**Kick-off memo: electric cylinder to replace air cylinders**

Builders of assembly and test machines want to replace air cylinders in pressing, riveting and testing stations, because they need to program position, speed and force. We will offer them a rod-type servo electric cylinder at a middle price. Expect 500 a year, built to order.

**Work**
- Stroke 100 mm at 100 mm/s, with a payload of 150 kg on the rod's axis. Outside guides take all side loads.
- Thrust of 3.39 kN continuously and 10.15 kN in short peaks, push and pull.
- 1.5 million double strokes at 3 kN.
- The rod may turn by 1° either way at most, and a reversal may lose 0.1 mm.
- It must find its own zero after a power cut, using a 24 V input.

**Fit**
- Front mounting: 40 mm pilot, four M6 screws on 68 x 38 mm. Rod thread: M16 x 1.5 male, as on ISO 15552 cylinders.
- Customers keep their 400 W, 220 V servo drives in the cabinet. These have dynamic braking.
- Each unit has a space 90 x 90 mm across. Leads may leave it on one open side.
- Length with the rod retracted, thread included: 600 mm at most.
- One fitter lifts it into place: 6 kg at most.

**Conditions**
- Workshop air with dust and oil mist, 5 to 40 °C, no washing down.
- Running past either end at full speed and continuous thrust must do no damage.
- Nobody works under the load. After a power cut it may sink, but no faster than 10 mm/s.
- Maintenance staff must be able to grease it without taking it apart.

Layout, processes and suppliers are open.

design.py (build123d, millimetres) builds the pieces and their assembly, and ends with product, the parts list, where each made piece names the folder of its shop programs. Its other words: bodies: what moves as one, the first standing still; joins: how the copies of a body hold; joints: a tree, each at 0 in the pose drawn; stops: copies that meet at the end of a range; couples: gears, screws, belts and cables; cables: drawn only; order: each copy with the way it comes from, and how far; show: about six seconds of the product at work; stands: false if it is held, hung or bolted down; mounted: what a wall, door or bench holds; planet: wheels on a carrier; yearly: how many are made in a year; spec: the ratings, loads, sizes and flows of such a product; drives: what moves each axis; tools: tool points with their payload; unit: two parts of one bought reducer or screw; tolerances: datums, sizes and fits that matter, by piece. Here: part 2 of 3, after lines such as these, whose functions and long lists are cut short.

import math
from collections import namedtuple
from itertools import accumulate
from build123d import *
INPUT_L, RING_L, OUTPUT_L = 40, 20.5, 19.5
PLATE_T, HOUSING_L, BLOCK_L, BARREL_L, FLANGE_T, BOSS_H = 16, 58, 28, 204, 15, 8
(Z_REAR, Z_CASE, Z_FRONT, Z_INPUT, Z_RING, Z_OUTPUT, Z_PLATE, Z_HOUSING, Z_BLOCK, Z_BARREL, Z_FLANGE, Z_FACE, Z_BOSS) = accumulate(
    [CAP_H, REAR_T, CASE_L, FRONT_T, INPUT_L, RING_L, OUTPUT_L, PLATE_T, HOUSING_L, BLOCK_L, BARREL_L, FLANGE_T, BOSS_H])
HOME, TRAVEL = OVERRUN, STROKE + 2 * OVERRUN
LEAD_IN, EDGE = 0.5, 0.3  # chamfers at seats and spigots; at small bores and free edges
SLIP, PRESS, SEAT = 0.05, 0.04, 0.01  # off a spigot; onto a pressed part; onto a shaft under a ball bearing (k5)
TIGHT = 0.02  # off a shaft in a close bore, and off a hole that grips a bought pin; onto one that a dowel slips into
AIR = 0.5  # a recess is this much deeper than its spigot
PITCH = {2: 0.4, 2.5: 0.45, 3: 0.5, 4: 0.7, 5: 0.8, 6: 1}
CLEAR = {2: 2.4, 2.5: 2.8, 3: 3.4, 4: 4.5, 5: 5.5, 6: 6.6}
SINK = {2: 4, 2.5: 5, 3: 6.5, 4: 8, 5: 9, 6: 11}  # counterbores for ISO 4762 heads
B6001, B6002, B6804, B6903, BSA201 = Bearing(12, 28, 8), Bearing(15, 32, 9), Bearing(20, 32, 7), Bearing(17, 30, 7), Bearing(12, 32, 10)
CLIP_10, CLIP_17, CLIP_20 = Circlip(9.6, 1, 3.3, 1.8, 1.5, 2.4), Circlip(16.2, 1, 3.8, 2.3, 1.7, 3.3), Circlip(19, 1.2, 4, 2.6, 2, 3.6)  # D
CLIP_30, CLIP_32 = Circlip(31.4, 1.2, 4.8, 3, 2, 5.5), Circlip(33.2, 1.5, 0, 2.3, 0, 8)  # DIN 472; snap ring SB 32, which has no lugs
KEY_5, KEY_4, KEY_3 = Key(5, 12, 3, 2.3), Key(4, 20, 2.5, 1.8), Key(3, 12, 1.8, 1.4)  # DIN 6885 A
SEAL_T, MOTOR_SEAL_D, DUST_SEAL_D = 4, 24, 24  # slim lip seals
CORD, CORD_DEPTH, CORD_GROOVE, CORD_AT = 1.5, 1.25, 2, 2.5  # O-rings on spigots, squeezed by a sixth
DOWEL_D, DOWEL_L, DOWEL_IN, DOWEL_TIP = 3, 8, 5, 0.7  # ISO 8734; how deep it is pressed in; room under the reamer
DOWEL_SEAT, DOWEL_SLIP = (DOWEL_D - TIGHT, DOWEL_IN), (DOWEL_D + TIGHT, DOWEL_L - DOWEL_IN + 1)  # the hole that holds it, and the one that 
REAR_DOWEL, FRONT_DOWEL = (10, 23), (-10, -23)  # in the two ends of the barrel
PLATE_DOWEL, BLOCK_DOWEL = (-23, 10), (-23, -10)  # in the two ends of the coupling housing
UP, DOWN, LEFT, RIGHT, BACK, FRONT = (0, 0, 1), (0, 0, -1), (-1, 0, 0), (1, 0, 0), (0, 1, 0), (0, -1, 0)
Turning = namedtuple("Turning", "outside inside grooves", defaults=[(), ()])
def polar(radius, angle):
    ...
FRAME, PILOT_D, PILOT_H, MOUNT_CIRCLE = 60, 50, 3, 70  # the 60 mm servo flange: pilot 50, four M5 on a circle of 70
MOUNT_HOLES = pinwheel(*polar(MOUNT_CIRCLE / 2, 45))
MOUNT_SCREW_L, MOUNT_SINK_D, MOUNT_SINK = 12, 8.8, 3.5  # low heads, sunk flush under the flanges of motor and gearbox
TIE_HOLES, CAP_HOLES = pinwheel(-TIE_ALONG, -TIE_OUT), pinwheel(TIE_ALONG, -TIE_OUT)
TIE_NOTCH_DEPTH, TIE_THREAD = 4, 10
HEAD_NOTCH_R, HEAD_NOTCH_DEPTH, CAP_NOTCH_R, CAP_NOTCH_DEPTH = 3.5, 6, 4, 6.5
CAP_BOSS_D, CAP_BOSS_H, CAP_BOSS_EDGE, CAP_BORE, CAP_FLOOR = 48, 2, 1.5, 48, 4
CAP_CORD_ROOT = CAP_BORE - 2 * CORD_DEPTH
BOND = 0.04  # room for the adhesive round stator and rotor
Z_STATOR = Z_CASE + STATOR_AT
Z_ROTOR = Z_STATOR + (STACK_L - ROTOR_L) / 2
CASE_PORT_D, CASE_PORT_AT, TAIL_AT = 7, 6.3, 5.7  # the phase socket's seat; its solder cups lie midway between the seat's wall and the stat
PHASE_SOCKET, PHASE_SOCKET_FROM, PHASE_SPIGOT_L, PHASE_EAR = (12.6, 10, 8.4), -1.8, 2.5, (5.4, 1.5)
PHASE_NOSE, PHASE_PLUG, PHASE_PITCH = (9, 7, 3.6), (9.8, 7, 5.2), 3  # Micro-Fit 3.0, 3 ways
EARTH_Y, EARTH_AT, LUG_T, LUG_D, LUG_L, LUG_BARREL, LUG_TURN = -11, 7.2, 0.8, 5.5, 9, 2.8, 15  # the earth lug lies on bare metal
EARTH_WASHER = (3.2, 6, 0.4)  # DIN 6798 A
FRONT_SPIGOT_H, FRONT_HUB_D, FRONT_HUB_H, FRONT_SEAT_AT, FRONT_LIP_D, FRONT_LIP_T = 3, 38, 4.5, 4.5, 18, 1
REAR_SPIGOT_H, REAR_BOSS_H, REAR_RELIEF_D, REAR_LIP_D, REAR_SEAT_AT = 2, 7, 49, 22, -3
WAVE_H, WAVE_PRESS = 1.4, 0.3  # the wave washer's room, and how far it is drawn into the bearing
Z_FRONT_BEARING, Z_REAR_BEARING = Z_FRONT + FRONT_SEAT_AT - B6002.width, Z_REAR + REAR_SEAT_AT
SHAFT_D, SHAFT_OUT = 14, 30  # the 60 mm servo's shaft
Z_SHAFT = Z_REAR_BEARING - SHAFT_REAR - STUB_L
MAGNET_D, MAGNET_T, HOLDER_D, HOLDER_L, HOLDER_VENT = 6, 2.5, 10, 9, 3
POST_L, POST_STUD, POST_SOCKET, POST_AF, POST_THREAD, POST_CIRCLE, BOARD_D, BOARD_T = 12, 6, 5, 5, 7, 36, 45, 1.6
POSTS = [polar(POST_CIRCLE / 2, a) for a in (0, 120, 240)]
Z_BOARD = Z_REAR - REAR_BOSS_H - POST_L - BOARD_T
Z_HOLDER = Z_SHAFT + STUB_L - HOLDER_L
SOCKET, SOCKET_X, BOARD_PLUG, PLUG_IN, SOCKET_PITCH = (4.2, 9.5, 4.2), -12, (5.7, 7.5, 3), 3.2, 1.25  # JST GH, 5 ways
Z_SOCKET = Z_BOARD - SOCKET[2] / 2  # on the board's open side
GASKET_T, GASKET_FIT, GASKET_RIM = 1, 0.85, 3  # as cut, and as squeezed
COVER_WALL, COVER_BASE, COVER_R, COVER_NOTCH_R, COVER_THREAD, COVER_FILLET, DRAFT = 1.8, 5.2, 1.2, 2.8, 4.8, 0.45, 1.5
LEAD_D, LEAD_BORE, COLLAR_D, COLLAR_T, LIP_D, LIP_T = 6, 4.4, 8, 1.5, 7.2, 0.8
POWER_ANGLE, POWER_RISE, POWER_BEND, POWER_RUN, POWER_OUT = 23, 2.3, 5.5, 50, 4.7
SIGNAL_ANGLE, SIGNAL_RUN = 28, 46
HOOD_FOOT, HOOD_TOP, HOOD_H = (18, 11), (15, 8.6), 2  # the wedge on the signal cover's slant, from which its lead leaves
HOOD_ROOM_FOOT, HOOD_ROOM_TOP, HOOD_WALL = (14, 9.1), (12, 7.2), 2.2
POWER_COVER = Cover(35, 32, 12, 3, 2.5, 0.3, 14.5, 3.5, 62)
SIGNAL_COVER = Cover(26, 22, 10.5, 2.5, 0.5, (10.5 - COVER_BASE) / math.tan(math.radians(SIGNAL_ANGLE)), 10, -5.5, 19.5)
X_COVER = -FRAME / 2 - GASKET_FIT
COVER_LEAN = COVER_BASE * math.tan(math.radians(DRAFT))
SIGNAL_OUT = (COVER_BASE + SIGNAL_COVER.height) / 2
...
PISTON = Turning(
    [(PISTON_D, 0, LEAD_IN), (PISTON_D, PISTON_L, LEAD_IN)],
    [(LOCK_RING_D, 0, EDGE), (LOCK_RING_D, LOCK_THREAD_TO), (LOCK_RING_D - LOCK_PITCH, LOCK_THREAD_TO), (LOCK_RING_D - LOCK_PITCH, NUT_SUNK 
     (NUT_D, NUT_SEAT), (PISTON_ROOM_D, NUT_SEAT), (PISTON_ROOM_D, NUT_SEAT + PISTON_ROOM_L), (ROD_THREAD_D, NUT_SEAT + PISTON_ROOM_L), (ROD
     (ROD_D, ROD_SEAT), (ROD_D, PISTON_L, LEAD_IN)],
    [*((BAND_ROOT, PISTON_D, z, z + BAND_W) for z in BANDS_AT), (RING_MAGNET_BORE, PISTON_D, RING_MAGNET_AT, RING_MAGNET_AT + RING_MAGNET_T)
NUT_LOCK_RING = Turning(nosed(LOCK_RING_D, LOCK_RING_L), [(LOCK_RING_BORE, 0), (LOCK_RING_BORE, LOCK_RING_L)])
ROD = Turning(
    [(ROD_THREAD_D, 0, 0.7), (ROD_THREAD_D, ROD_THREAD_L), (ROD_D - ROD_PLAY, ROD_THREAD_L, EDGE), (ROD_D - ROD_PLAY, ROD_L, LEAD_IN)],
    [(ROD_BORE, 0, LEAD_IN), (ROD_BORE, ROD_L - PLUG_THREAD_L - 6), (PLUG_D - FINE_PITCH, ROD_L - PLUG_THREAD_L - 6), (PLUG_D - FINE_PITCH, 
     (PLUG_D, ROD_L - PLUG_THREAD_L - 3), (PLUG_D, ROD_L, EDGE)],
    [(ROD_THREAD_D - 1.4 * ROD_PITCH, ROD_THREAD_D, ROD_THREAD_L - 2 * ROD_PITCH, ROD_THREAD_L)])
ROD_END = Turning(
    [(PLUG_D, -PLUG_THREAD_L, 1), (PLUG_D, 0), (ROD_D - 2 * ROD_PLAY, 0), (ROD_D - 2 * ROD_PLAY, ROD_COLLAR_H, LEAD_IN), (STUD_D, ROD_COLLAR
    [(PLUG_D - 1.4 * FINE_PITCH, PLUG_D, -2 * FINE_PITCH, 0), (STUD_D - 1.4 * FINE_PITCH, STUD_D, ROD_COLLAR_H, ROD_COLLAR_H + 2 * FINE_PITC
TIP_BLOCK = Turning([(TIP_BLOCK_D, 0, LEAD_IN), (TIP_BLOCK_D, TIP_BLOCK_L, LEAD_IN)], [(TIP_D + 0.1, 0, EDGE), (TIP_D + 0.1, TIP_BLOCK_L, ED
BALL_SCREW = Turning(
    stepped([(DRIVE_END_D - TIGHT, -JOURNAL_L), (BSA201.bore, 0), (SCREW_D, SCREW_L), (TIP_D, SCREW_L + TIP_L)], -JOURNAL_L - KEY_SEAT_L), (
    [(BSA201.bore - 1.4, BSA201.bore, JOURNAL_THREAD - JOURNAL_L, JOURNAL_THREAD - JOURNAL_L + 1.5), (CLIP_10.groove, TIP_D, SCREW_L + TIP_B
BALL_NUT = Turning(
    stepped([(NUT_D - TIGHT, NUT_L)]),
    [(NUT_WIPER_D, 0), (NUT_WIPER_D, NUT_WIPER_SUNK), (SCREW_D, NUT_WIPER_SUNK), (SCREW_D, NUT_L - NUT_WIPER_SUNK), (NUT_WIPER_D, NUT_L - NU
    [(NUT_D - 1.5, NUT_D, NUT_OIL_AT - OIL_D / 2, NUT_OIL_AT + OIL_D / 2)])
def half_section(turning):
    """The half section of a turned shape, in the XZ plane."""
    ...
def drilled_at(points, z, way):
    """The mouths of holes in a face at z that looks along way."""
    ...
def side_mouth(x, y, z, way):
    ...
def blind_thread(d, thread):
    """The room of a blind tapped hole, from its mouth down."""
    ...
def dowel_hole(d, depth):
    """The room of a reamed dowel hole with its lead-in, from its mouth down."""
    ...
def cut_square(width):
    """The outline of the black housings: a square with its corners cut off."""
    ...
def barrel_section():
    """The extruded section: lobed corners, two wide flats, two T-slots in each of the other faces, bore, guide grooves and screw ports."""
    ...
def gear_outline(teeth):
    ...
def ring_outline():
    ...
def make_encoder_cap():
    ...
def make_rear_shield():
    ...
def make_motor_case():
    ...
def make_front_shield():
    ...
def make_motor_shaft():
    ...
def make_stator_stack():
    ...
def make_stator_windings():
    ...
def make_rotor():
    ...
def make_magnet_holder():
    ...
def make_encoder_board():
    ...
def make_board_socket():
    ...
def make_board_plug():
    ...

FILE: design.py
# ================================================================ outlets: x across the motor's face, y toward the rod, z outward
def cover_screws(cover):
    """Where a cover's screws stand on the motor's face, as (y, z)."""
    return [(side * cover.screw_across, cover.z + cover.screw_along) for side in (-1, 1)]


def cover_body(cover, wall=0):
    """A cover's outside, or with a wall its room: an upright base under a crown that slopes in."""
    rise = cover.height - COVER_BASE
    inset = lambda slope, z: COVER_LEAN + slope * (z - COVER_BASE) / rise + wall * math.hypot(1, slope / rise)
    knee = COVER_BASE - wall * (math.hypot(rise, cover.front) - rise) / cover.front
    top, low = cover.height - wall, wall + knee * math.tan(math.radians(DRAFT))
    levels = [(0, wall, wall, wall), (knee, low, low, low), (top, *(inset(slope, top) for slope in (cover.side, cover.rear, cover.front)))]
    with BuildPart() as body:
        for z, side, rear, front in levels:
            with BuildSketch(Plane.XY.offset(z)):
                with Locations((0, (rear - front) / 2)):
                    RectangleRounded(cover.width - 2 * side, cover.length - rear - front, COVER_R)
        loft(ruled=True)
    return body.part


def screw_bays(cover, radius, z, height, taper):
    """Two drafted bays round a cover's screws, open to its sides."""
    with BuildPart() as bays:
        with BuildSketch(Plane.XY.offset(z)):
            with Locations(*[(side * (cover.screw_across + radius), cover.screw_along) for side in (-1, 1)]):
                SlotCenterToCenter(2 * radius, 2 * radius)
        extrude(amount=height, taper=-taper)
    return bays.part


def cover_room(cover):
    with BuildPart() as room:
        add(cover_body(cover, COVER_WALL))
        add(screw_bays(cover, COVER_NOTCH_R + COVER_WALL - 0.3, -1, cover.height + 1, DRAFT), mode=Mode.SUBTRACT)
        fillet(room.faces().sort_by(Axis.Z)[-1].edges(), COVER_FILLET)
    return room.part


def cover_shell(cover):
    with BuildPart() as shell:
        add(cover_body(cover))
        add(cover_room(cover), mode=Mode.SUBTRACT)
        add(screw_bays(cover, COVER_NOTCH_R, COVER_BASE, cover.height, DRAFT), mode=Mode.SUBTRACT)
        with Locations(*[(side * cover.screw_across, cover.screw_along) for side in (-1, 1)]):
            Hole(CLEAR[2.5] / 2)
    return shell.part


def lead_gate():
    """The arch in the power cover's front wall, which the lead's moulded grommet fills."""
    foot = LEAD_D / 2 + POWER_OUT * math.tan(math.radians(DRAFT))
    with BuildSketch(Plane.XZ) as arch:
        with BuildLine():
            Polyline((-LEAD_D / 2, POWER_OUT), (-foot, 0), (foot, 0), (LEAD_D / 2, POWER_OUT))
            CenterArc((0, POWER_OUT), LEAD_D / 2, 0, 180)
        make_face()
    return arch.sketch


def make_power_cover():
    with BuildPart() as cover:
        add(cover_shell(POWER_COVER))
        extrude(lead_gate(), POWER_COVER.length, dir=BACK, mode=Mode.SUBTRACT)
    return cover.part


SIGNAL_MOUTH = Plane((0, SIGNAL_EXIT, SIGNAL_OUT), x_dir=RIGHT, z_dir=(0, *reversed(polar(1, SIGNAL_ANGLE)))).offset(HOOD_H)


def hood(*levels):
    """A wedge on the signal cover's slant, through rectangles that lie so far under the lead's mouth."""
    with BuildPart() as wedge:
        for size, depth in levels:
            with BuildSketch(SIGNAL_MOUTH.offset(-depth)):
                Rectangle(*size)
        loft(ruled=True)
    return wedge.part


def hood_room():
    return hood((HOOD_ROOM_FOOT, HOOD_H + COVER_WALL + 0.1), (HOOD_ROOM_TOP, HOOD_WALL))


def signal_shell():
    with BuildPart() as shell:
        add(cover_shell(SIGNAL_COVER))
        add(hood((HOOD_FOOT, HOOD_H), (HOOD_TOP, 0)))
        add(hood_room(), mode=Mode.SUBTRACT)
    return shell.part


def make_signal_cover():
    with BuildPart() as cover:
        add(signal_shell())
        with Locations(SIGNAL_MOUTH):
            Hole(LEAD_D / 2, 2 * HOOD_WALL)
    return cover.part


def gasket_outline(cover):
    screws = [(side * cover.screw_across, cover.screw_along) for side in (-1, 1)]
    with BuildSketch() as outline:
        RectangleRounded(cover.width, cover.length, COVER_R)
        with BuildSketch(mode=Mode.SUBTRACT) as window:
            Rectangle(cover.width - 2 * GASKET_RIM, cover.length - 2 * GASKET_RIM)
            with Locations(*screws):
                Circle(GASKET_RIM / 2 + GASKET_RIM - 0.6, mode=Mode.SUBTRACT)
            fillet(window.vertices(), 0.6)
        with Locations(*screws):
            Circle(GASKET_RIM / 2, mode=Mode.SUBTRACT)
    return outline.sketch


def make_power_gasket():
    with BuildPart() as gasket:
        extrude(gasket_outline(POWER_COVER), GASKET_T)
    return gasket.part


def make_signal_gasket():
    with BuildPart() as gasket:
        extrude(gasket_outline(SIGNAL_COVER), GASKET_T)
    return gasket.part


POWER_START = POWER_COVER.length / 2 - COVER_WALL - 0.4 - COLLAR_T


def power_path():
    """The power lead's middle line in its cover's coordinates: out through the front wall, over, and away."""
    with BuildLine(Plane.YZ) as path:
        rise = Line((POWER_START, POWER_OUT), (POWER_COVER.length / 2 + POWER_RISE, POWER_OUT))
        bend = JernArc(rise @ 1, rise % 1, POWER_BEND, 90 - POWER_ANGLE)
        PolarLine(bend @ 1, POWER_RUN + PLUG_GRIP, 90 - POWER_ANGLE)
    return Wire(path.edges())


def make_power_lead():
    path, start = power_path(), Plane((0, POWER_START, POWER_OUT), x_dir=RIGHT, z_dir=BACK)
    with BuildPart() as lead:
        with BuildSketch(start):
            Circle(LEAD_D / 2)
        sweep(path=path)
        extrude(Pos(Y=POWER_START) * lead_gate(), POWER_COVER.length / 2 - POWER_START, dir=BACK)
        with BuildSketch(start):  # the collar that takes a pull
            Circle(COLLAR_D / 2)
        extrude(amount=COLLAR_T)
        with BuildSketch(start.offset(POWER_COVER.length / 2 - POWER_START)):  # and the lip that takes a push
            Circle(LIP_D / 2)
        extrude(amount=LIP_T)
        with BuildSketch(start):
            Circle(LEAD_BORE / 2)
        sweep(path=path, mode=Mode.SUBTRACT)
    return lead.part


def make_signal_lead():
    with BuildPart() as lead:
        revolve(half_section(Turning([(LIP_D, -HOOD_WALL - COLLAR_T), (LIP_D, -HOOD_WALL), (LEAD_D, -HOOD_WALL), (LEAD_D, 0), (LIP_D, 0), (LEAD_D, 2 * LIP_T), (LEAD_D, SIGNAL_RUN + PLUG_GRIP)],
                                     [(LEAD_BORE, -HOOD_WALL - COLLAR_T), (LEAD_BORE, SIGNAL_RUN + PLUG_GRIP)])), Axis.Z)
    return lead.part


def make_plug(rows):
    """A square plug of rows x rows ways along z, with a latch on +x, two wings and a key."""
    width, low = rows * PLUG_PITCH + 2 * PLUG_RIM, (Align.CENTER, Align.CENTER, Align.MIN)
    with BuildPart() as plug:
        with BuildSketch():
            RectangleRounded(width, width, 0.6)
        extrude(amount=PLUG_L)
        with BuildSketch(Plane.YZ):
            Trapezoid(width + 2 * WING[0], WING[2], 90, align=(Align.CENTER, Align.MIN))
            chamfer(vertices().group_by(Axis.Y)[-1], WING[0] - 0.1)
        extrude(amount=WING[1] / 2, both=True)
        with Locations((width / 2, 0, 0)):
            Box(2 * LATCH[1], LATCH[0], LATCH[2], align=low)
        with Locations((width / 2, 0, LATCH[2])):
            Box(2 * CATCH[1], CATCH[0], CATCH[2], align=low)
        with Locations((width / 2 + CATCH[1], 0, LATCH[2] + CATCH[2] / 2)):
            Box(2 * CATCH_WINDOW[1], CATCH_WINDOW[0], CATCH_WINDOW[2], mode=Mode.SUBTRACT)
        with Locations((0, -width / 2, PLUG_L - 2)):
            Box(2, 2, 2, align=low)
        with BuildSketch(Plane.XY.offset(PLUG_L)):  # pockets, each round its pin
            with GridLocations(PLUG_PITCH, PLUG_PITCH, rows, rows):
                Rectangle(PLUG_POCKET, PLUG_POCKET)
                Circle(PIN_D / 2, mode=Mode.SUBTRACT)
        extrude(amount=-PLUG_L / 3, mode=Mode.SUBTRACT)
        Cylinder(LEAD_D / 2, PLUG_GRIP, align=low, mode=Mode.SUBTRACT)
    return plug.part


PHASE_MOUTH = (0, PHASE_SOCKET_FROM + PHASE_SOCKET[1], GASKET_FIT + POWER_OUT)  # in line with the power lead


def make_phase_socket():
    """Origin at the mouth of its seat in the case; it opens toward the rod, and one screw holds its ear."""
    ear = (EARTH_Y, EARTH_AT - CASE_PORT_AT)
    with BuildPart() as socket:
        with Locations((0, PHASE_SOCKET_FROM)):
            Box(*PHASE_SOCKET, align=(Align.CENTER, Align.MIN, Align.MIN))
        with BuildSketch():
            with Locations(ear):
                SlotCenterPoint((-EARTH_Y / 2, 0), (0, 0), PHASE_EAR[0])
                Circle(3.2 / 2, mode=Mode.SUBTRACT)
        extrude(amount=PHASE_EAR[1])
        with BuildSketch():
            SlotCenterToCenter(2 * PHASE_PITCH, CASE_PORT_D - 2 * SLIP)
        extrude(amount=-PHASE_SPIGOT_L)
        chamfer(socket.edges().group_by(Axis.Z)[0], EDGE)
        with Locations(PHASE_MOUTH):
            Box(PHASE_NOSE[0] - PRESS, PHASE_NOSE[1], PHASE_NOSE[2] - PRESS, align=(Align.CENTER, Align.MAX, Align.CENTER), mode=Mode.SUBTRACT)
    return socket.part


def make_phase_plug():
    with BuildPart() as plug:
        Box(*PHASE_NOSE, align=(Align.CENTER, Align.MAX, Align.CENTER))
        chamfer(plug.edges().group_by(Axis.Y)[0], EDGE)
        Box(*PHASE_PLUG, align=(Align.CENTER, Align.MIN, Align.CENTER))
        with Locations((0, 0, PHASE_PLUG[2] / 2)):
            Box(3, 5, 3, align=(Align.CENTER, Align.MIN, Align.CENTER))  # the latch, which also keys it
    return plug.part


def make_earth_lug():
    with BuildPart() as lug:
        with BuildSketch():
            Circle(LUG_D / 2)
            Rectangle(LUG_L, LUG_BARREL - 0.4, align=(Align.MIN, Align.CENTER))
            Circle(3.2 / 2, mode=Mode.SUBTRACT)
        extrude(amount=LUG_T)
        with BuildSketch(Plane.YZ.offset(LUG_L)):
            with Locations((0, LUG_BARREL / 2 + 0.1)):
                Circle(LUG_BARREL / 2)
        extrude(amount=-LUG_L / 2)
    return lug.part


# ================================================================ gearbox
def make_input_adapter():
    with BuildPart() as adapter:
        revolve(half_section(INPUT_ADAPTER), Axis.Z)
        Box(FRAME, FRAME, 3 * INPUT_L, mode=Mode.INTERSECT)
        with Locations(*drilled_at(MOUNT_HOLES, 0, DOWN)):
            add(blind_thread(5, MOTOR_THREAD), mode=Mode.SUBTRACT)
        with Locations(*drilled_at(GEAR_HOLES, 0, DOWN)):
            CounterBoreHole(CLEAR[4] / 2, SINK[4] / 2, Z_GEAR_SCREW - Z_INPUT)
        with Locations(side_mouth(-FRAME / 2, -CLAMP_OFFSET, KEY_HOLE_AT, LEFT)):
            CounterBoreHole(KEY_WAY_D / 2, KEY_HOLE_D / 2, KEY_PLUG_SUNK + KEY_PLUG_L, FRAME / 2)
        with Locations((*INPUT_DOWEL, INPUT_L)):
            add(dowel_hole(*DOWEL_SEAT), mode=Mode.SUBTRACT)
    return adapter.part


def make_access_plug():
    """Origin at the mouth of its hole, z inward."""
    body = KEY_HOLE_D - 0.2
    ribs = [point for z in (KEY_PLUG_SUNK + 1, KEY_PLUG_SUNK + KEY_PLUG_L / 2) for point in ((body, z), (KEY_PLUG_RIB_D, z), (body, z + 1.5))]
    with BuildPart() as plug:
        revolve(half_section(Turning([(KEY_PLUG_STEM_D, AIR), (KEY_PLUG_STEM_D, KEY_PLUG_SUNK), (body, KEY_PLUG_SUNK), *ribs, (body, KEY_PLUG_SUNK + KEY_PLUG_L)])), Axis.Z)
    return plug.part


def clamp_screw_hole(depth):
    """The room of an M4 clamp screw that crosses a slit at z = 0 from above: counterbore, clearance, thread."""
    with BuildPart() as room:
        revolve(half_section(Turning([(4, -depth), (4, 0), (CLEAR[4], 0), (CLEAR[4], CLAMP_SEAT), (SINK[4], CLAMP_SEAT), (SINK[4], depth)])), Axis.Z)
    return room.part


HUB_SCREWS = [side_mouth(0, -CLAMP_OFFSET, KEY_HOLE_AT - HUB_AT, LEFT), side_mouth(0, CLAMP_OFFSET, KEY_HOLE_AT - HUB_AT, RIGHT)]


def make_input_hub():
    with BuildPart() as hub:
        revolve(half_section(INPUT_HUB), Axis.Z)
        Box(HUB_SLIT, 2 * HUB_D, 2 * HUB_SLIT_L, mode=Mode.SUBTRACT)
        with Locations(*HUB_SCREWS):
            add(clamp_screw_hole(HUB_D / 2), mode=Mode.SUBTRACT)
    return hub.part


def make_sun():
    with BuildPart() as sun:
        revolve(half_section(SUN_BLANK), Axis.Z)
        extrude(gear_outline(SUN_TEETH), 2 * SUN_W, both=True, mode=Mode.INTERSECT)
    return sun.part


def make_planet():
    with BuildPart() as planet:
        revolve(half_section(PLANET_BLANK), Axis.Z)
        extrude(gear_outline(PLANET_TEETH), 2 * PLANET_W, both=True, mode=Mode.INTERSECT)
    return planet.part


def make_ring_gear():
    with BuildPart() as ring:
        revolve(half_section(RING_BLANK), Axis.Z)
        extrude(ring_outline(), RING_L, dir=UP, mode=Mode.SUBTRACT)
        with Locations(*GEAR_HOLES):
            Hole(CLEAR[4] / 2)
        with Locations(*drilled_at([INPUT_DOWEL], 0, DOWN), *drilled_at([OUTPUT_DOWEL], RING_L, UP)):
            add(dowel_hole(*DOWEL_SLIP), mode=Mode.SUBTRACT)
    return ring.part


def keyway_outline(key, d, z):
    """The floor of a closed keyway on the +y side of a shaft."""
    with BuildSketch(Plane((0, d / 2 - key.sunk, z), x_dir=UP, z_dir=BACK)) as floor:
        SlotOverall(key.length, key.width)
    return floor.sketch


def planet_bay():
    """The room of the first planet between the carrier's posts, open to the ring gear."""
    with BuildSketch() as bay:
        with Locations((PLANETS[0][0] + PLANET_BAY / 4, 0)):
            SlotCenterToCenter(PLANET_BAY / 2, PLANET_BAY)
    return bay.sketch


def make_carrier():
    with BuildPart() as carrier:
        revolve(half_section(CARRIER), Axis.Z)
        with BuildSketch():
            with PolarLocations(0, len(PLANETS)):
                add(planet_bay())
        extrude(amount=-CARRIER_POST_H, mode=Mode.SUBTRACT)
        with Locations(*drilled_at(CARRIER_HOLES, -CARRIER_POST_H, DOWN)):
            add(blind_thread(3, CARRIER_THREAD), mode=Mode.SUBTRACT)
        with Locations(*drilled_at(PLANETS, 0, DOWN)):
            CounterSinkHole((PLANET_PIN_D - TIGHT) / 2, PLANET_PIN_D / 2 + EDGE, counter_sink_angle=90)
        extrude(keyway_outline(KEY_5, SHAFT_D, CARRIER_KEY_AT), KEY_5.width, mode=Mode.SUBTRACT)
    return carrier.part


def make_carrier_plate():
    with BuildPart() as plate:
        revolve(half_section(CARRIER_PLATE), Axis.Z)
        with Locations(*drilled_at(PLANETS, CARRIER_PLATE_T, UP)):
            CounterSinkHole((PLANET_PIN_D - TIGHT) / 2, PLANET_PIN_D / 2 + EDGE, counter_sink_angle=90)
        with Locations(*drilled_at(CARRIER_HOLES, 0, DOWN)):
            CounterSinkHole(CLEAR[3] / 2, FLAT_HEAD_D / 2, counter_sink_angle=90)
    return plate.part


def make_output_housing():
    with BuildPart() as housing:
        revolve(half_section(OUTPUT_HOUSING), Axis.Z)
        Box(FRAME, FRAME, 3 * OUTPUT_L, mode=Mode.INTERSECT)
        with Locations(*drilled_at(MOUNT_HOLES, OUTPUT_L - OUTPUT_FLANGE_T, DOWN)):
            CounterBoreHole(CLEAR[5] / 2, MOUNT_SINK_D / 2, MOUNT_SINK)
        with Locations(*drilled_at(GEAR_HOLES, 0, DOWN)):
            add(blind_thread(4, GEAR_THREAD), mode=Mode.SUBTRACT)
        with Locations(*drilled_at([OUTPUT_DOWEL], 0, DOWN)):
            add(dowel_hole(*DOWEL_SEAT), mode=Mode.SUBTRACT)
    return housing.part


# ================================================================ coupling and housings
def sectors(count, first, inner, outer):
    """Sectors of 30 degrees between two diameters: a coupling's jaws, or the lobes of its spider."""
    with BuildSketch() as sketch:
        with PolarLocations(0, count, first):
            Polygon((0, 0), polar(outer, -15), polar(outer, 15), align=None)
        Circle(outer / 2, mode=Mode.INTERSECT)
        Circle(inner / 2, mode=Mode.SUBTRACT)
    return sketch.sketch


COUPLING_SCREW = side_mouth(0, -CLAMP_OFFSET, COUPLING_HUB / 2, LEFT)

def make_coupling_hub(bore, key, first_jaw):
    with BuildPart() as hub:
        revolve(half_section(Turning([(COUPLING_D, 0, LEAD_IN), (COUPLING_D, COUPLING_HUB)], [(bore, 0, EDGE), (bore, COUPLING_HUB)])), Axis.Z)
        extrude(Pos(Z=COUPLING_HUB) * sectors(3, first_jaw, JAW_BORE + 4, COUPLING_D), JAW_L, dir=UP)
        chamfer(hub.edges().filter_by(GeomType.LINE).group_by(Axis.Z)[-1], JAW_LEAD_IN)
        Box(key.width + 0.04, bore / 2 + key.hub, COUPLING_HUB, align=(Align.CENTER, Align.MIN, Align.MIN), mode=Mode.SUBTRACT)
        Box(COUPLING_SLIT, COUPLING_D, COUPLING_HUB, align=(Align.CENTER, Align.MAX, Align.MIN), mode=Mode.SUBTRACT)
        with Locations(COUPLING_SCREW):
            add(clamp_screw_hole(COUPLING_D / 2), mode=Mode.SUBTRACT)
    return hub.part


def make_spider():
    with BuildPart() as spider:
        with BuildSketch():
            add(sectors(6, 30, JAW_BORE, COUPLING_D))
            Circle(JAW_BORE / 2 + 1.5)
            Circle(SPIDER_BORE / 2, mode=Mode.SUBTRACT)
        extrude(amount=SPIDER_T / 2, both=True)
        flanks = spider.edges().filter_by(GeomType.LINE).group_by(Axis.Z)
        chamfer(flanks[0] + flanks[-1], JAW_LEAD_IN)
    return spider.part


def make_adapter_plate():
    with BuildPart() as plate:
        revolve(half_section(ADAPTER_PLATE), Axis.Z)
        extrude(cut_square(FRAME), 2 * PLATE_T, mode=Mode.INTERSECT)
        with Locations(*MOUNT_HOLES):
            Hole(5 / 2)
        with Locations(*drilled_at(PLATE_HOLES, 0, DOWN)):
            CounterBoreHole(CLEAR[5] / 2, SINK[5] / 2, PLATE_SINK)
        with Locations(*[side_mouth(-FRAME / 2, side * SIDE_HOLE_Y, PLATE_T / 2, LEFT) for side in (-1, 1)]):  # for a cable bracket
            add(blind_thread(6, SIDE_THREAD), mode=Mode.SUBTRACT)
        with Locations((*PLATE_DOWEL, PLATE_T)):
            add(dowel_hole(*DOWEL_SLIP), mode=Mode.SUBTRACT)
    return plate.part


def make_coupling_housing():
    with BuildPart() as housing:
        revolve(half_section(COUPLING_HOUSING), Axis.Z)
        extrude(cut_square(FRAME), HOUSING_L, mode=Mode.INTERSECT)
        with Locations(*drilled_at(HOUSING_HOLES, 0, DOWN)):
            CounterBoreHole(CLEAR[4] / 2, SINK[4] / 2, HOUSING_SINK)
        with Locations(*drilled_at(PLATE_HOLES, 0, DOWN)):
            add(blind_thread(5, PLATE_THREAD), mode=Mode.SUBTRACT)
        with Locations(*drilled_at([PLATE_DOWEL], 0, DOWN), *drilled_at([BLOCK_DOWEL], HOUSING_L, UP)):
            add(dowel_hole(*DOWEL_SEAT), mode=Mode.SUBTRACT)
        with Locations(*[side_mouth(FRAME / 2, y, z, RIGHT) for y, z in HOUSING_KEY_HOLES]):
            CounterBoreHole(KEY_WAY_D / 2, KEY_HOLE_D / 2, KEY_PLUG_SUNK + KEY_PLUG_L, FRAME / 2)
    return housing.part


def make_bearing_block():
    with BuildPart() as block:
        revolve(half_section(BEARING_BLOCK), Axis.Z)
        extrude(cut_square(BARREL_W), 2 * BLOCK_L, both=True, mode=Mode.INTERSECT)
        with Locations(*drilled_at(BARREL_HOLES, 0, DOWN)):
            CounterBoreHole(CLEAR[6] / 2, SINK[6] / 2, BARREL_SINK)
        with Locations(*drilled_at(HOUSING_HOLES, 0, DOWN)):
            add(blind_thread(4, HOUSING_THREAD), mode=Mode.SUBTRACT)
        with Locations(*drilled_at([BLOCK_DOWEL], 0, DOWN), *drilled_at([REAR_DOWEL], BLOCK_L, UP)):
            add(dowel_hole(*DOWEL_SLIP), mode=Mode.SUBTRACT)
    return block.part


def threaded_ring(shape, pin_at):
    with BuildPart() as ring:
        revolve(half_section(shape), Axis.Z)
        with PolarLocations(pin_at, 2):  # for a pin spanner
            Hole(LOCK_PIN / 2, LOCK_PIN)
    return ring.part


def make_retaining_ring():
    return threaded_ring(RETAINING_RING, RETAINER_PIN_AT)


def make_spacer():
    with BuildPart() as spacer:
        revolve(half_section(SPACER), Axis.Z)
    return spacer.part


def make_locknut():
    with BuildPart() as nut:
        revolve(half_section(Turning([(LOCKNUT_D, 0, LEAD_IN), (LOCKNUT_D, LOCKNUT_L, 1.5)], [(BSA201.bore, 0), (BSA201.bore, LOCKNUT_L)])), Axis.Z)
        Box(LOCKNUT_AF, LOCKNUT_AF, 3 * LOCKNUT_L, mode=Mode.INTERSECT)
    return nut.part


# ================================================================ barrel, flange and what slides in them
PORT_AT = STOP_FACE + HOME + OIL_AT  # the breather's hole: at home, grease goes from it round the nut's groove to the balls and through both guide blocks


def make_barrel():
    with BuildPart() as barrel:
        extrude(barrel_section(), BARREL_L, dir=UP)
        revolve(half_section(BARREL), Axis.Z, mode=Mode.INTERSECT)
        with Locations(*drilled_at(BARREL_HOLES, 0, DOWN), *drilled_at(BARREL_HOLES, BARREL_L, UP)):
            Hole(6 / 2, BARREL_THREAD)
        with Locations(*drilled_at([REAR_DOWEL], 0, DOWN), *drilled_at([FRONT_DOWEL], BARREL_L, UP)):
            add(dowel_hole(*DOWEL_SEAT), mode=Mode.SUBTRACT)
        with Locations(side_mouth(-BARREL_W / 2, 0, PORT_AT, LEFT)):  # on the leads' side
            Hole(6 / 2, BARREL_W / 4)
    return barrel.part


def make_front_flange():
    with BuildPart() as flange:
        revolve(half_section(FRONT_FLANGE), Axis.Z)
        Box(BARREL_W, FLANGE_L, FLANGE_L, mode=Mode.INTERSECT)
        with Locations(*FLANGE_HOLES):
            Hole(CLEAR[6] / 2)
        with Locations(*drilled_at(BARREL_HOLES, FLANGE_T, UP)):
            CounterBoreHole(CLEAR[6] / 2, SINK[6] / 2, BARREL_SINK)
        with Locations(*drilled_at([FRONT_DOWEL], 0, DOWN)):
            add(dowel_hole(*DOWEL_SLIP), mode=Mode.SUBTRACT)
    return flange.part


def make_rod_bush():
    with BuildPart() as bush:
        revolve(half_section(ROD_BUSH), Axis.Z)
    return bush.part


def make_stop_ring():
    with BuildPart() as ring:
        revolve(half_section(STOP_RING), Axis.Z)
    return ring.part


def guide_pocket():
    with BuildSketch(Plane((0, GUIDE_FLOOR, GUIDE_AT), x_dir=UP, z_dir=BACK)) as floor:
        RectangleRounded(GUIDE_L, GUIDE_W, GUIDE_R)
    return floor.sketch


def on_guides(y, z):
    """A place on each side of the piston, so far off its axis."""
    return [side_mouth(0, y, z, BACK), side_mouth(0, -y, z, FRONT)]


def make_piston():
    with BuildPart() as piston:
        revolve(half_section(PISTON), Axis.Z)
        for turn in (0, 180):
            extrude(Rot(Z=turn) * guide_pocket(), GUIDE_H, mode=Mode.SUBTRACT)
        extrude(keyway_outline(KEY_4, NUT_D, NUT_KEY_AT), GUIDE_H, mode=Mode.SUBTRACT)  # the nut's key drops in here, under a guide block
        with Locations(*on_guides(GUIDE_FLOOR, GUIDE_SCREW_AT)):
            Hole(2.5 / 2, GUIDE_FLOOR)
        with Locations(*on_guides(GUIDE_FLOOR, OIL_AT)):
            Hole(OIL_D / 2, GUIDE_FLOOR)
        with Locations(side_mouth(PISTON_D / 2, 0, OIL_AT, RIGHT)):
            Hole(OIL_D / 2, PISTON_D / 2)
    return piston.part


def make_nut_lock_ring():
    return threaded_ring(NUT_LOCK_RING, LOCK_RING_PIN_AT)


def guide_outline():
    with BuildSketch() as outline:
        RectangleRounded(GUIDE_L - GUIDE_END_PLAY, GUIDE_W - GUIDE_PLAY, GUIDE_R)
    return outline.sketch


def make_guide_block():
    with BuildPart() as block:
        extrude(guide_outline(), GUIDE_H)
        chamfer(block.edges().group_by(Axis.Z)[-1], EDGE)
        with Locations((GUIDE_SCREW_AT - GUIDE_AT, 0, GUIDE_H)):
            CounterBoreHole(CLEAR[2.5] / 2, SINK[2.5] / 2, GUIDE_SINK)
        with Locations((OIL_AT - GUIDE_AT, 0, GUIDE_H)):
            Hole(GUIDE_OIL_D / 2)
    return block.part


def make_rod():
    with BuildPart() as rod:
        revolve(half_section(ROD), Axis.Z)
    return rod.part


def make_rod_end():
    with BuildPart() as end:
        revolve(half_section(ROD_END), Axis.Z)
        Box(ROD_FLATS, 2 * ROD_D, 4 * STUD_L, mode=Mode.INTERSECT)
    return end.part


def make_tip_block():
    with BuildPart() as block:
        revolve(half_section(TIP_BLOCK), Axis.Z)
    return block.part


def make_ball_screw():
    helix = Helix(SCREW_LEAD, SCREW_LEAD, BALL_CIRCLE / 2, center=(0, 0, SCREW_LEAD / 2))
    with BuildPart() as track:
        with BuildSketch(Plane.XZ):
            with Locations((BALL_CIRCLE / 2, SCREW_LEAD / 2)):
                Circle(BALL_D / 2)
        sweep(path=helix, is_frenet=True)
    with BuildPart() as screw:
        revolve(half_section(BALL_SCREW), Axis.Z)
        for turn in range(SCREW_L // SCREW_LEAD):
            add(Pos(Z=turn * SCREW_LEAD) * Rot(Z=90) * track.part, mode=Mode.SUBTRACT)
        extrude(keyway_outline(KEY_3, DRIVE_END_D, DRIVE_KEY_AT), KEY_3.width, mode=Mode.SUBTRACT)
    return screw.part


def make_ball_nut():
    with BuildPart() as nut:
        revolve(half_section(BALL_NUT), Axis.Z)
        with Locations(side_mouth(NUT_D / 2, 0, NUT_OIL_AT, RIGHT)):
            Hole(OIL_D / 3, NUT_D / 2)
        extrude(keyway_outline(KEY_4, NUT_D, NUT_L / 2), KEY_4.width, mode=Mode.SUBTRACT)
    return nut.part


SWITCH_MOUTH = Plane((-M5_OUT, SWITCH_Y - SLOT_AT, SWITCH_SHIFT - SWITCH_HEAD[2] / 2), z_dir=DOWN).location


def make_home_switch():
    """Origin on the barrel's face, over the middle of the slot; its foot lies toward +x."""
    thick, width, length = SWITCH_HEAD
    with BuildPart() as switch:
        with BuildSketch(Plane.YZ):
            with Locations((SWITCH_Y - SLOT_AT, SWITCH_SHIFT)):
                Rectangle(width, length)
            chamfer(vertices(), SWITCH_CUT)
        extrude(amount=-thick)
        Box(*SWITCH_FOOT, align=(Align.MIN, Align.CENTER, Align.CENTER))
        Box(SLOT_DEPTH, SLOT_W, SWITCH_NUT_ROOM, align=(Align.MIN, Align.CENTER, Align.CENTER), mode=Mode.SUBTRACT)
        with Locations(side_mouth(-thick, 0, 0, LEFT)):
            CounterBoreHole(CLEAR[2] / 2, SINK[2] / 2, thick - SWITCH_SEAT, thick)
        with Locations(SWITCH_MOUTH):
            CounterBoreHole(M5_LEADS_D / 2, M5_BORE / 2, M5_NECK, M5_NECK + M5_LEADS_L)
    return switch.part


def make_switch_nut():
    """Its face at z = 0 bears under the slot's lips; two square corners stop it across the slot."""
    width, length, thick = SWITCH_NUT
    with BuildPart() as nut:
        with BuildSketch():
            Circle(length / 2)
            Rectangle(width, length, mode=Mode.INTERSECT)
            with PolarLocations(0, 2):
                Rectangle(width / 2, length / 2, align=(Align.MAX, Align.MIN))
        extrude(amount=-thick)
        Cylinder(width / 2, SWITCH_NUT_NECK, align=(Align.CENTER, Align.CENTER, Align.MIN))
        Hole(2 / 2)
    return nut.part


def make_switch_plug():
    """A threaded shell round three pins and a key; its neck is potted in the switch."""
    with BuildPart() as plug:
        revolve(half_section(Turning([(M5_BORE - BOND, -M5_NECK), (M5_BORE - BOND, 0), (M5_D, 0), (M5_D, M5_L, EDGE)], [(0, -M5_NECK), (0, 1), (M5_BORE, 1), (M5_BORE, M5_L)])), Axis.Z)
        with BuildSketch():
            with Locations(*M5_PINS):
                Circle(0.5 / 2)
            with Locations((M5_BORE / 2, 0)):
                Rectangle(0.8, 0.8)
        extrude(amount=M5_L - 0.5)
    return plug.part


# ================================================================ standard parts
def make_ring(bore, outside, height, edge=0):
    with BuildPart() as ring:
        revolve(half_section(Turning([(outside, 0, edge), (outside, height, edge)], [(bore, 0), (bore, height)])), Axis.Z)
    return ring.part


def make_bearing(size):
    """The inner ring with its raceway, and the outer ring with seals and the row of balls."""
    room, middle = size.outside - size.bore, (size.bore + size.outside) / 4
    split, shoulder, ball = size.bore + 0.32 * room, size.outside - 0.32 * room, 0.15 * room
    with BuildPart() as inner:
        revolve(half_section(Turning([(split, 0), (split, size.width)], [(size.bore, 0, EDGE), (size.bore, size.width, EDGE)])), Axis.Z)
        with Locations((0, 0, size.width / 2)):
            Torus(middle, ball + 0.02, mode=Mode.SUBTRACT)
    with BuildPart() as outer:
        add(make_ring(shoulder, size.outside, size.width, EDGE))
        with Locations((0, 0, EDGE)):  # the seals lie behind the rings' faces
            add(make_ring(split + 0.55, shoulder, size.width - 2 * EDGE))
        with Locations((0, 0, size.width / 2)):
            Torus(middle, ball)
    return inner.part, outer.part


def make_split_ring(bore, outside, height, gap=1):
    with BuildPart() as ring:
        add(make_ring(bore, outside, height))
        Box(outside, gap, 3 * height, align=(Align.MAX, Align.CENTER, Align.CENTER), mode=Mode.SUBTRACT)
    return ring.part


def make_lip_seal(shaft, outside, height):
    """A slim shaft seal, its lip toward +z."""
    r, room = shaft / 2, (outside - shaft) / 2
    shape = [(0.15, 0), (0.92, 0), (1, 0.1), (1, 1), (0.62, 1), (0.55, 0.55), (0.35, 0.55), (0.22, 1), (0.06, 1), (0, 0.8), (0.15, 0.4)]
    with BuildPart() as seal:
        with BuildSketch(Plane.XZ):
            Polygon(*[(r + a * room, b * height) for a, b in shape], align=None)
        revolve(axis=Axis.Z)
    return seal.part


def make_wiper():
    with BuildPart() as wiper:
        revolve(half_section(Turning([(WIPER_D, 0, LEAD_IN), (WIPER_D, WIPER_T)], [(ROD_D + 1, 0), (ROD_D + 1, WIPER_T - 2), (ROD_D - ROD_PLAY, WIPER_T - 0.5), (ROD_D - ROD_PLAY, WIPER_T)])), Axis.Z)
    return wiper.part


def make_o_ring(root):
    with BuildPart() as ring:
        Torus((root + CORD) / 2, CORD / 2)
    return ring.part


def make_cap_screw(d, length, low=False):
    """ISO 4762, or with a low head DIN 7984."""
    (head, socket), high = {2: (3.8, 1.5), 2.5: (4.5, 2), 3: (5.5, 2.5), 4: (7, 3), 5: (8.5, 4), 6: (10, 5)}[d], 0.7 * d if low else d
    with BuildPart() as screw:
        revolve(half_section(Turning([(d, -length, 0.1 * d), (d, 0), (head, 0), (head, high, 0.09 * d)])), Axis.Z)
        with BuildSketch(Plane.XY.offset(high)):
            RegularPolygon(socket / 2, 6, major_radius=False)
        extrude(amount=-0.55 * high, mode=Mode.SUBTRACT)
    return screw.part


def make_button_screw(length):
    """ISO 7380, M3."""
    with BuildPart() as screw:
        revolve(half_section(Turning([(3, -length, 0.3), (3, 0), (5.7, 0), (5.7, 1.65, -1.3)])), Axis.Z)
        with BuildSketch(Plane.XY.offset(1.65)):
            RegularPolygon(1, 6, major_radius=False)
        extrude(amount=-1.1, mode=Mode.SUBTRACT)
    return screw.part


def make_flat_screw(length):
    """ISO 10642, M3."""
    with BuildPart() as screw:
        revolve(half_section(Turning([(3, -length, 0.3), (3, (3 - FLAT_HEAD_D) / 2), (FLAT_HEAD_D, 0)])), Axis.Z)
        with BuildSketch():
            RegularPolygon(1, 6, major_radius=False)
        extrude(amount=-1.3, mode=Mode.SUBTRACT)
    return screw.part


def make_set_screw(d, length):
    with BuildPart() as screw:
        revolve(half_section(Turning([(d, -length, 0.11 * d), (d, 0)])), Axis.Z)
        with BuildSketch():
            RegularPolygon(d / 4, 6, major_radius=False)
        extrude(amount=-1.95, mode=Mode.SUBTRACT)
    return screw.part


def make_pin(d, length):
    with BuildPart() as pin:
        revolve(half_section(Turning([(d, 0, 0.06 * d), (d, length, 0.06 * d)])), Axis.Z)
    return pin.part


def make_key(key):
    with BuildPart() as part:
        with BuildSketch():
            SlotOverall(key.length, key.width)
        extrude(amount=key.width)
        chamfer(part.edges().group_by(Axis.Z)[0] + part.edges().group_by(Axis.Z)[-1], 0.06 * key.width)
    return part.part


def make_standoff():
    pitch, corners = PITCH[2.5], 1.18 * POST_AF
    with BuildPart() as post:
        revolve(half_section(Turning([(2.5, -POST_STUD, 0.6 * pitch), (2.5, 0), (corners, 0, 0.08 * POST_AF), (corners, POST_L, 0.08 * POST_AF)],
                                     [(0, -POST_STUD), (0, POST_L - POST_SOCKET), (2.5, POST_L - POST_SOCKET), (2.5, POST_L)], [(2.5 - 1.3 * pitch, 2.5, -1.5 * pitch, 0)])), Axis.Z)
        with BuildSketch():
            RegularPolygon(POST_AF / 2, 6, major_radius=False, rotation=30)
        extrude(amount=POST_L, both=True, mode=Mode.INTERSECT)
    return post.part


def make_shaft_circlip(clip):
    inner, across = clip.groove / 2, clip.gap / 2 + clip.hole
    with BuildPart() as ring:
        with BuildSketch():
            with Locations((0, 0.2 * clip.back)):
                Circle(inner + 0.8 * clip.back)
            with Locations((0, -0.6 * inner)):
                Rectangle(clip.gap + 4 * clip.hole, inner + clip.lug, align=(Align.CENTER, Align.MAX))
            Circle(inner + clip.lug, mode=Mode.INTERSECT)
            Circle(inner, mode=Mode.SUBTRACT)
            Rectangle(clip.gap, clip.groove + clip.lug, align=(Align.CENTER, Align.MAX), mode=Mode.SUBTRACT)
            with Locations(*[(side * across, -math.sqrt((inner + clip.lug - clip.hole) ** 2 - across**2)) for side in (-1, 1)]):
                Circle(clip.hole / 2, mode=Mode.SUBTRACT)
        extrude(amount=clip.thick)
    return ring.part


def make_bore_circlip(clip):
    outer = clip.groove / 2
    reach = outer - clip.lug + clip.hole
    turn = math.degrees(math.asin((clip.gap / 2 + clip.hole) / reach))
    with BuildPart() as ring:
        with BuildSketch():
            Circle(outer)
            with Locations((0, -0.2 * clip.back)):
                Circle(outer - 0.8 * clip.back, mode=Mode.SUBTRACT)
            with PolarLocations(reach, 2, -90 - turn, 4 * turn):
                Circle(clip.hole)
                Circle(clip.hole / 2, mode=Mode.SUBTRACT)
            Circle(outer, mode=Mode.INTERSECT)
            Rectangle(clip.gap, clip.groove, align=(Align.CENTER, Align.MAX), mode=Mode.SUBTRACT)
        extrude(amount=clip.thick)
    return ring.part


def make_wave_washer():
    bore, outside, thick = 23, 27.6, 0.3
    wave = lambda d: Edge.make_spline([(*polar(d / 2, a), (WAVE_H + WAVE_PRESS - thick) / 2 * (1 + math.cos(math.radians(3 * a)))) for a in range(0, 360, 10)], periodic=True)
    with BuildPart() as washer:
        extrude(Face.make_surface_from_curves(wave(bore), wave(outside)), amount=thick, dir=UP)
    return washer.part


def make_needle_cup():
    mouth = PLANET_PIN_D + 0.4 * NEEDLE_ROLLER
    with BuildPart() as cup:
        Cylinder(NEEDLE_D / 2, NEEDLE_L)
        fillet(cup.edges().filter_by(GeomType.CIRCLE), 0.8 * NEEDLE_WALL)
        Cylinder(NEEDLE_D / 2 - NEEDLE_WALL, NEEDLE_L - 2 * NEEDLE_WALL, mode=Mode.SUBTRACT)
        Cylinder(mouth / 2, NEEDLE_L, mode=Mode.SUBTRACT)
    return cup.part


def make_needles():
    middle, room = (PLANET_PIN_D + NEEDLE_ROLLER) / 2, NEEDLE_L - 2 * NEEDLE_WALL
    with BuildPart() as needles:
        Cylinder(middle + 0.25 * NEEDLE_ROLLER, room - 0.2)  # the cage
        Cylinder(middle - 0.2 * NEEDLE_ROLLER, room, mode=Mode.SUBTRACT)
        with PolarLocations(middle, NEEDLES):
            Cylinder(NEEDLE_ROLLER / 2 - 0.01, room - 1.2)
    return needles.part


# ================================================================ places
def level(z):
    return Location((0, 0, z))


def on_motor(cover, x=X_COVER):
    return Plane((x, 0, cover.z), x_dir=FRONT, z_dir=LEFT).location


POWER_PATH = power_path()
POWER_PLUG_PLACE = on_motor(POWER_COVER) * Plane(POWER_PATH @ 1 - (POWER_PATH % 1) * PLUG_GRIP, x_dir=RIGHT, z_dir=POWER_PATH % 1).location
SIGNAL_LEAD_PLACE = on_motor(SIGNAL_COVER) * SIGNAL_MOUTH.location
LUG_PLACE = side_mouth(-FRAME / 2, EARTH_Y, Z_CASE + EARTH_AT, LEFT) * Rot(Z=LUG_TURN)
SWITCH_PLACE = Location((-BARREL_W / 2, SLOT_AT, Z_BARREL + SWITCH_AT))
SWITCH_NUT_PLACE = SWITCH_PLACE * side_mouth(SLOT_LIP, 0, 0, LEFT)
SCREW_HUB_PLACE = level(Z_SCREW_HUB) * Rot(Y=180)
SOCKET_PLACE = Location((SOCKET_X, 0, Z_SOCKET)) * Rot(Y=180)
BOARD_PLUG_PLACE = SOCKET_PLACE * Pos(PLUG_IN - SOCKET[0] / 2)
PHASE_SOCKET_PLACE = Plane((-FRAME / 2, 0, Z_CASE + CASE_PORT_AT), x_dir=FRONT, z_dir=LEFT).location
PHASE_PLUG_PLACE = PHASE_SOCKET_PLACE * Pos(*PHASE_MOUTH)

if __name__ == "__main__":
    inner_6001, outer_6001 = make_bearing(B6001)
    inner_6002, outer_6002 = make_bearing(B6002)
    inner_6804, outer_6804 = make_bearing(B6804)
    inner_6903, outer_6903 = make_bearing(B6903)
    inner_thrust, outer_thrust = make_bearing(BSA201)
    planet, planet_pin, needle_cup, needles = make_planet(), make_pin(PLANET_PIN_D, PLANET_PIN_L), make_needle_cup(), make_needles()
    shim, dowel, standoff = make_ring(PLANET_PIN_D + 0.06, SHIM_D, SHIM_T), make_pin(DOWEL_D, DOWEL_L), make_standoff()
    spacer, stop_ring, o_ring, band = make_spacer(), make_stop_ring(), make_o_ring(CORD_ROOT), make_split_ring(BAND_ROOT, BAND_D, BAND_W - 0.1)
    board_screw, cover_screw, tie_screw, cap_screw = make_cap_screw(2.5, 6), make_cap_screw(2.5, 10), make_cap_screw(3, 12), make_cap_screw(3, 35)
    clamp_screw, housing_screw, gear_screw = make_cap_screw(4, 12), make_cap_screw(4, 40), make_cap_screw(4, GEAR_SCREW_L)
    mounting_screw, plate_screw, flange_screw, block_screw = make_cap_screw(5, MOUNT_SCREW_L, low=True), make_cap_screw(5, 16), make_cap_screw(6, 20), make_cap_screw(6, 35)
    access_plug, guide_block, guide_screw, case_screw, carrier_screw = make_access_plug(), make_guide_block(), make_cap_screw(2.5, 8), make_button_screw(6), make_flat_screw(8)
    planet_places = [Location((x, y, Z_PLANET), (0, 0, a)) for (x, y), a in zip(PLANETS, PLANET_ANGLES)]
    clamp_places = [*(level(Z_HUB) * place for place in HUB_SCREWS), level(Z_COUPLING) * COUPLING_SCREW, SCREW_HUB_PLACE * COUPLING_SCREW]
    dowel_places = [*drilled_at([INPUT_DOWEL], Z_RING, UP), *drilled_at([OUTPUT_DOWEL], Z_OUTPUT, DOWN), *drilled_at([PLATE_DOWEL], Z_HOUSING, DOWN),
                    *drilled_at([BLOCK_DOWEL], Z_BLOCK, UP), *drilled_at([REAR_DOWEL], Z_BARREL, DOWN), *drilled_at([FRONT_DOWEL], Z_FLANGE, UP)]
    mounting_places = [*drilled_at(MOUNT_HOLES, Z_FRONT + MOUNT_SINK, DOWN), *drilled_at(MOUNT_HOLES, Z_PLATE - OUTPUT_FLANGE_T + MOUNT_SINK, DOWN)]
    tie_places = [*drilled_at(TIE_HOLES, Z_REAR, DOWN), *drilled_at(TIE_HOLES, Z_INPUT - TIE_NOTCH_DEPTH, UP)]

    stop_places = [level(Z_BARREL + BARREL_SPIGOT_H - STOP_SUNK), level(Z_FLANGE - BARREL_SPIGOT_H + STOP_SUNK) * Rot(X=180)]
    access_places = [side_mouth(-FRAME / 2, -CLAMP_OFFSET, Z_INPUT + KEY_HOLE_AT, RIGHT), *(side_mouth(FRAME / 2, y, Z_HOUSING + z, LEFT) for y, z in HOUSING_KEY_HOLES)]
    cover_places = [side_mouth(X_COVER - COVER_BASE, y, z, LEFT) for cover in (POWER_COVER, SIGNAL_COVER) for y, z in cover_screws(cover)]
    assembly = Compound(children=[
        level(0) * make_encoder_cap(),  # Encoder cap-1
        level(Z_REAR) * make_rear_shield(),  # Rear shield-1
        level(Z_REAR - CORD_AT - CORD_GROOVE / 2) * make_o_ring(CAP_CORD_ROOT),  # Cap O ring-1
        level(Z_CASE) * make_motor_case(),  # Motor case-1
        level(Z_FRONT) * make_front_shield(),  # Front shield-1
        level(Z_STATOR) * make_stator_stack(),  # Stator stack-1
        level(Z_STATOR) * make_stator_windings(),  # Stator windings-1
        level(Z_ROTOR) * make_rotor(),  # Rotor-1
        level(Z_SHAFT) * make_motor_shaft(),  # Motor shaft-1
        level(Z_REAR_BEARING) * inner_6001,  # Motor rear bearing inner-1
        level(Z_REAR_BEARING) * outer_6001,  # Motor rear bearing outer-1
        level(Z_FRONT_BEARING) * inner_6002,  # Motor front bearing inner-1
        level(Z_FRONT_BEARING) * outer_6002,  # Motor front bearing outer-1
        level(Z_REAR_BEARING - WAVE_H) * make_wave_washer(),  # Wave washer-1
        level(Z_INPUT + PILOT_H - FRONT_LIP_T - SEAL_T) * make_lip_seal(B6002.bore, MOTOR_SEAL_D, SEAL_T),  # Motor shaft seal-1
        level(Z_HOLDER) * make_magnet_holder(),  # Magnet holder-1
        level(Z_HOLDER) * make_pin(MAGNET_D, MAGNET_T),  # Encoder magnet-1
        level(Z_BOARD) * make_encoder_board(),  # Encoder board-1
        SOCKET_PLACE * make_board_socket(),  # Board socket-1
        BOARD_PLUG_PLACE * make_board_plug(),  # Board plug-1
        *[place * standoff for place in drilled_at(POSTS, Z_REAR - REAR_BOSS_H, DOWN)],  # Standoff
        *[place * board_screw for place in drilled_at(POSTS, Z_BOARD, DOWN)],  # Board screw
        *[place * tie_screw for place in tie_places],  # Shield screw
        *[place * cap_screw for place in drilled_at(CAP_HOLES, CAP_BOSS_H + CAP_NOTCH_DEPTH, DOWN)],  # Encoder cap screw
        PHASE_SOCKET_PLACE * make_phase_socket(),  # Phase socket-1
        side_mouth(-FRAME / 2 - PHASE_EAR[1], -EARTH_Y, Z_CASE + EARTH_AT, LEFT) * case_screw,  # Socket screw-1
        PHASE_PLUG_PLACE * make_phase_plug(),  # Phase plug-1
        LUG_PLACE * make_earth_lug(),  # Earth lug-1
        LUG_PLACE * Pos(Z=LUG_T) * make_ring(*EARTH_WASHER),  # Earth washer-1
        LUG_PLACE * Pos(Z=LUG_T + EARTH_WASHER[2]) * case_screw,  # Earth screw-1
        on_motor(POWER_COVER, -FRAME / 2) * make_power_gasket(),  # Power gasket-1
        on_motor(POWER_COVER) * make_power_cover(),  # Power cover-1
        on_motor(POWER_COVER) * make_power_lead(),  # Power lead-1
        POWER_PLUG_PLACE * make_plug(2),  # Power plug-1
        on_motor(SIGNAL_COVER, -FRAME / 2) * make_signal_gasket(),  # Signal gasket-1
        on_motor(SIGNAL_COVER) * make_signal_cover(),  # Signal cover-1
        SIGNAL_LEAD_PLACE * make_signal_lead(),  # Signal lead-1
        SIGNAL_LEAD_PLACE * Pos(Z=SIGNAL_RUN) * make_plug(3),  # Signal plug-1
        *[place * cover_screw for place in cover_places],  # Cover screw
        level(Z_INPUT) * make_input_adapter(),  # Input adapter-1
        *[place * access_plug for place in access_places],  # Access plug
        level(Z_HUB) * make_input_hub(),  # Input hub-1
        level(Z_INPUT + INPUT_SEAT_AT) * inner_6804,  # Input bearing inner-1
        level(Z_INPUT + INPUT_SEAT_AT) * outer_6804,  # Input bearing outer-1
        level(Z_INPUT + INPUT_SEAT_AT + B6804.width) * make_split_ring(CLIP_32.groove - 2 * CLIP_32.back, CLIP_32.groove, CLIP_32.thick, CLIP_32.gap),  # Input bore circlip-1
        level(Z_INPUT + INPUT_SEAT_AT + B6804.width) * make_shaft_circlip(CLIP_20),  # Input shaft circlip-1
        level(Z_HUB + HUB_L) * make_sun(),  # Sun-1
        level(Z_RING) * make_ring_gear(),  # Ring gear-1
        *[place * planet for place in planet_places],  # Planet
        *[place * Pos(Z=PLANET_W / 2) * needle_cup for place in planet_places],  # Needle cup
        *[place * Pos(Z=PLANET_W / 2) * needles for place in planet_places],  # Needles
        *[place * planet_pin for place in drilled_at(PLANETS, Z_CARRIER + CARRIER_T, DOWN)],  # Planet pin
        *[place * shim for z in (Z_CARRIER - SHIM_T, Z_CARRIER_PLATE + CARRIER_PLATE_T) for place in drilled_at(PLANETS, z, UP)],  # Planet shim
        level(Z_CARRIER) * make_carrier(),  # Carrier-1
        level(Z_CARRIER_PLATE) * make_carrier_plate(),  # Carrier plate-1
        *[place * carrier_screw for place in drilled_at(CARRIER_HOLES, Z_CARRIER_PLATE, DOWN)],  # Carrier screw
        level(Z_OUTPUT) * make_output_housing(),  # Output housing-1
        *[level(Z_OUTPUT + OUTPUT_SEAT_AT + k * B6903.width) * inner_6903 for k in range(2)],  # Output bearing inner
        *[level(Z_OUTPUT + OUTPUT_SEAT_AT + k * B6903.width) * outer_6903 for k in range(2)],  # Output bearing outer
        level(Z_OUTPUT + OUTPUT_SEAT_AT - CLIP_30.thick) * make_bore_circlip(CLIP_30),  # Output bore circlip-1
        level(Z_CARRIER + CARRIER_CLIP_AT) * make_shaft_circlip(CLIP_17),  # Output shaft circlip-1
        *[place * gear_screw for place in drilled_at(GEAR_HOLES, Z_GEAR_SCREW, DOWN)],  # Gearbox screw
        side_mouth(0, SHAFT_D / 2 - KEY_5.sunk, Z_CARRIER + CARRIER_KEY_AT, BACK) * make_key(KEY_5),  # Carrier key-1
        level(Z_COUPLING) * make_coupling_hub(SHAFT_D, KEY_5, 0),  # Gearbox coupling hub-1
        level(Z_COUPLING + COUPLING_HUB + COUPLING_GAP / 2) * make_spider(),  # Coupling spider-1
        SCREW_HUB_PLACE * make_coupling_hub(DRIVE_END_D, KEY_3, 0),  # Screw coupling hub-1
        side_mouth(0, DRIVE_END_D / 2 - KEY_3.sunk, Z_SCREW + DRIVE_KEY_AT, BACK) * make_key(KEY_3),  # Screw key-1
        *[place * Pos(Z=CLAMP_SEAT) * clamp_screw for place in clamp_places],  # Clamp screw
        level(Z_PLATE) * make_adapter_plate(),  # Adapter plate-1
        level(Z_HOUSING) * make_coupling_housing(),  # Coupling housing-1
        *[place * mounting_screw for place in mounting_places],  # Mounting screw
        *[place * plate_screw for place in drilled_at(PLATE_HOLES, Z_PLATE + PLATE_SINK, DOWN)],  # Plate screw
        *[place * housing_screw for place in drilled_at(HOUSING_HOLES, Z_HOUSING + HOUSING_SINK, DOWN)],  # Housing screw
        *[place * Pos(Z=-DOWEL_IN) * dowel for place in dowel_places],  # Dowel
        level(Z_BLOCK) * make_bearing_block(),  # Bearing block-1
        *[level(Z_THRUST + k * BSA201.width) * inner_thrust for k in range(2)],  # Thrust bearing inner
        *[level(Z_THRUST + k * BSA201.width) * outer_thrust for k in range(2)],  # Thrust bearing outer
        level(Z_THRUST - RETAINER_L) * make_retaining_ring(),  # Retaining ring-1
        *[level(z - SPACER_L) * spacer for z in (Z_SCREW, Z_THRUST)],  # Spacer
        level(Z_THRUST - SPACER_L - LOCKNUT_L) * make_locknut(),  # Locknut-1
        level(Z_BLOCK + DUST_SEAL_AT) * make_lip_seal(SPACER_D, DUST_SEAL_D, SEAL_T),  # Dust seal-1
        *[place * block_screw for place in drilled_at(BARREL_HOLES, Z_BLOCK + BARREL_SINK, DOWN)],  # Block screw
        *[place * stop_ring for place in stop_places],  # Stop ring
        *[level(z) * o_ring for z in (Z_BARREL + CORD_AT + CORD_GROOVE / 2, Z_FLANGE - CORD_AT - CORD_GROOVE / 2)],  # O ring
        level(Z_BARREL) * make_barrel(),  # Barrel-1
        side_mouth(-BARREL_W / 2, 0, Z_BARREL + PORT_AT, LEFT) * make_set_screw(6, 5),  # Breather plug-1
        SWITCH_PLACE * make_home_switch(),  # Home switch-1
        SWITCH_NUT_PLACE * make_switch_nut(),  # Switch nut-1
        SWITCH_PLACE * side_mouth(-SWITCH_SEAT, 0, 0, LEFT) * make_cap_screw(2, 6),  # Switch screw-1
        SWITCH_PLACE * SWITCH_MOUTH * make_switch_plug(),  # Switch plug-1
        level(Z_FLANGE) * make_front_flange(),  # Front flange-1
        level(Z_FLANGE + BUSH_END - BUSH_L) * make_rod_bush(),  # Rod bush-1
        level(Z_BOSS - WIPER_SEAT) * make_wiper(),  # Rod wiper-1
        *[place * flange_screw for place in drilled_at(BARREL_HOLES, Z_FACE - BARREL_SINK, UP)],  # Flange screw
        level(Z_SCREW) * make_ball_screw(),  # Ball screw-1
        level(Z_SCREW + SCREW_L) * make_tip_block(),  # Tip block-1
        level(Z_SCREW + SCREW_L + TIP_BLOCK_L) * make_shaft_circlip(CLIP_10),  # Tip circlip-1
        level(Z_PISTON + NUT_SUNK) * Rot(Z=180) * make_ball_nut(),  # Ball nut-1
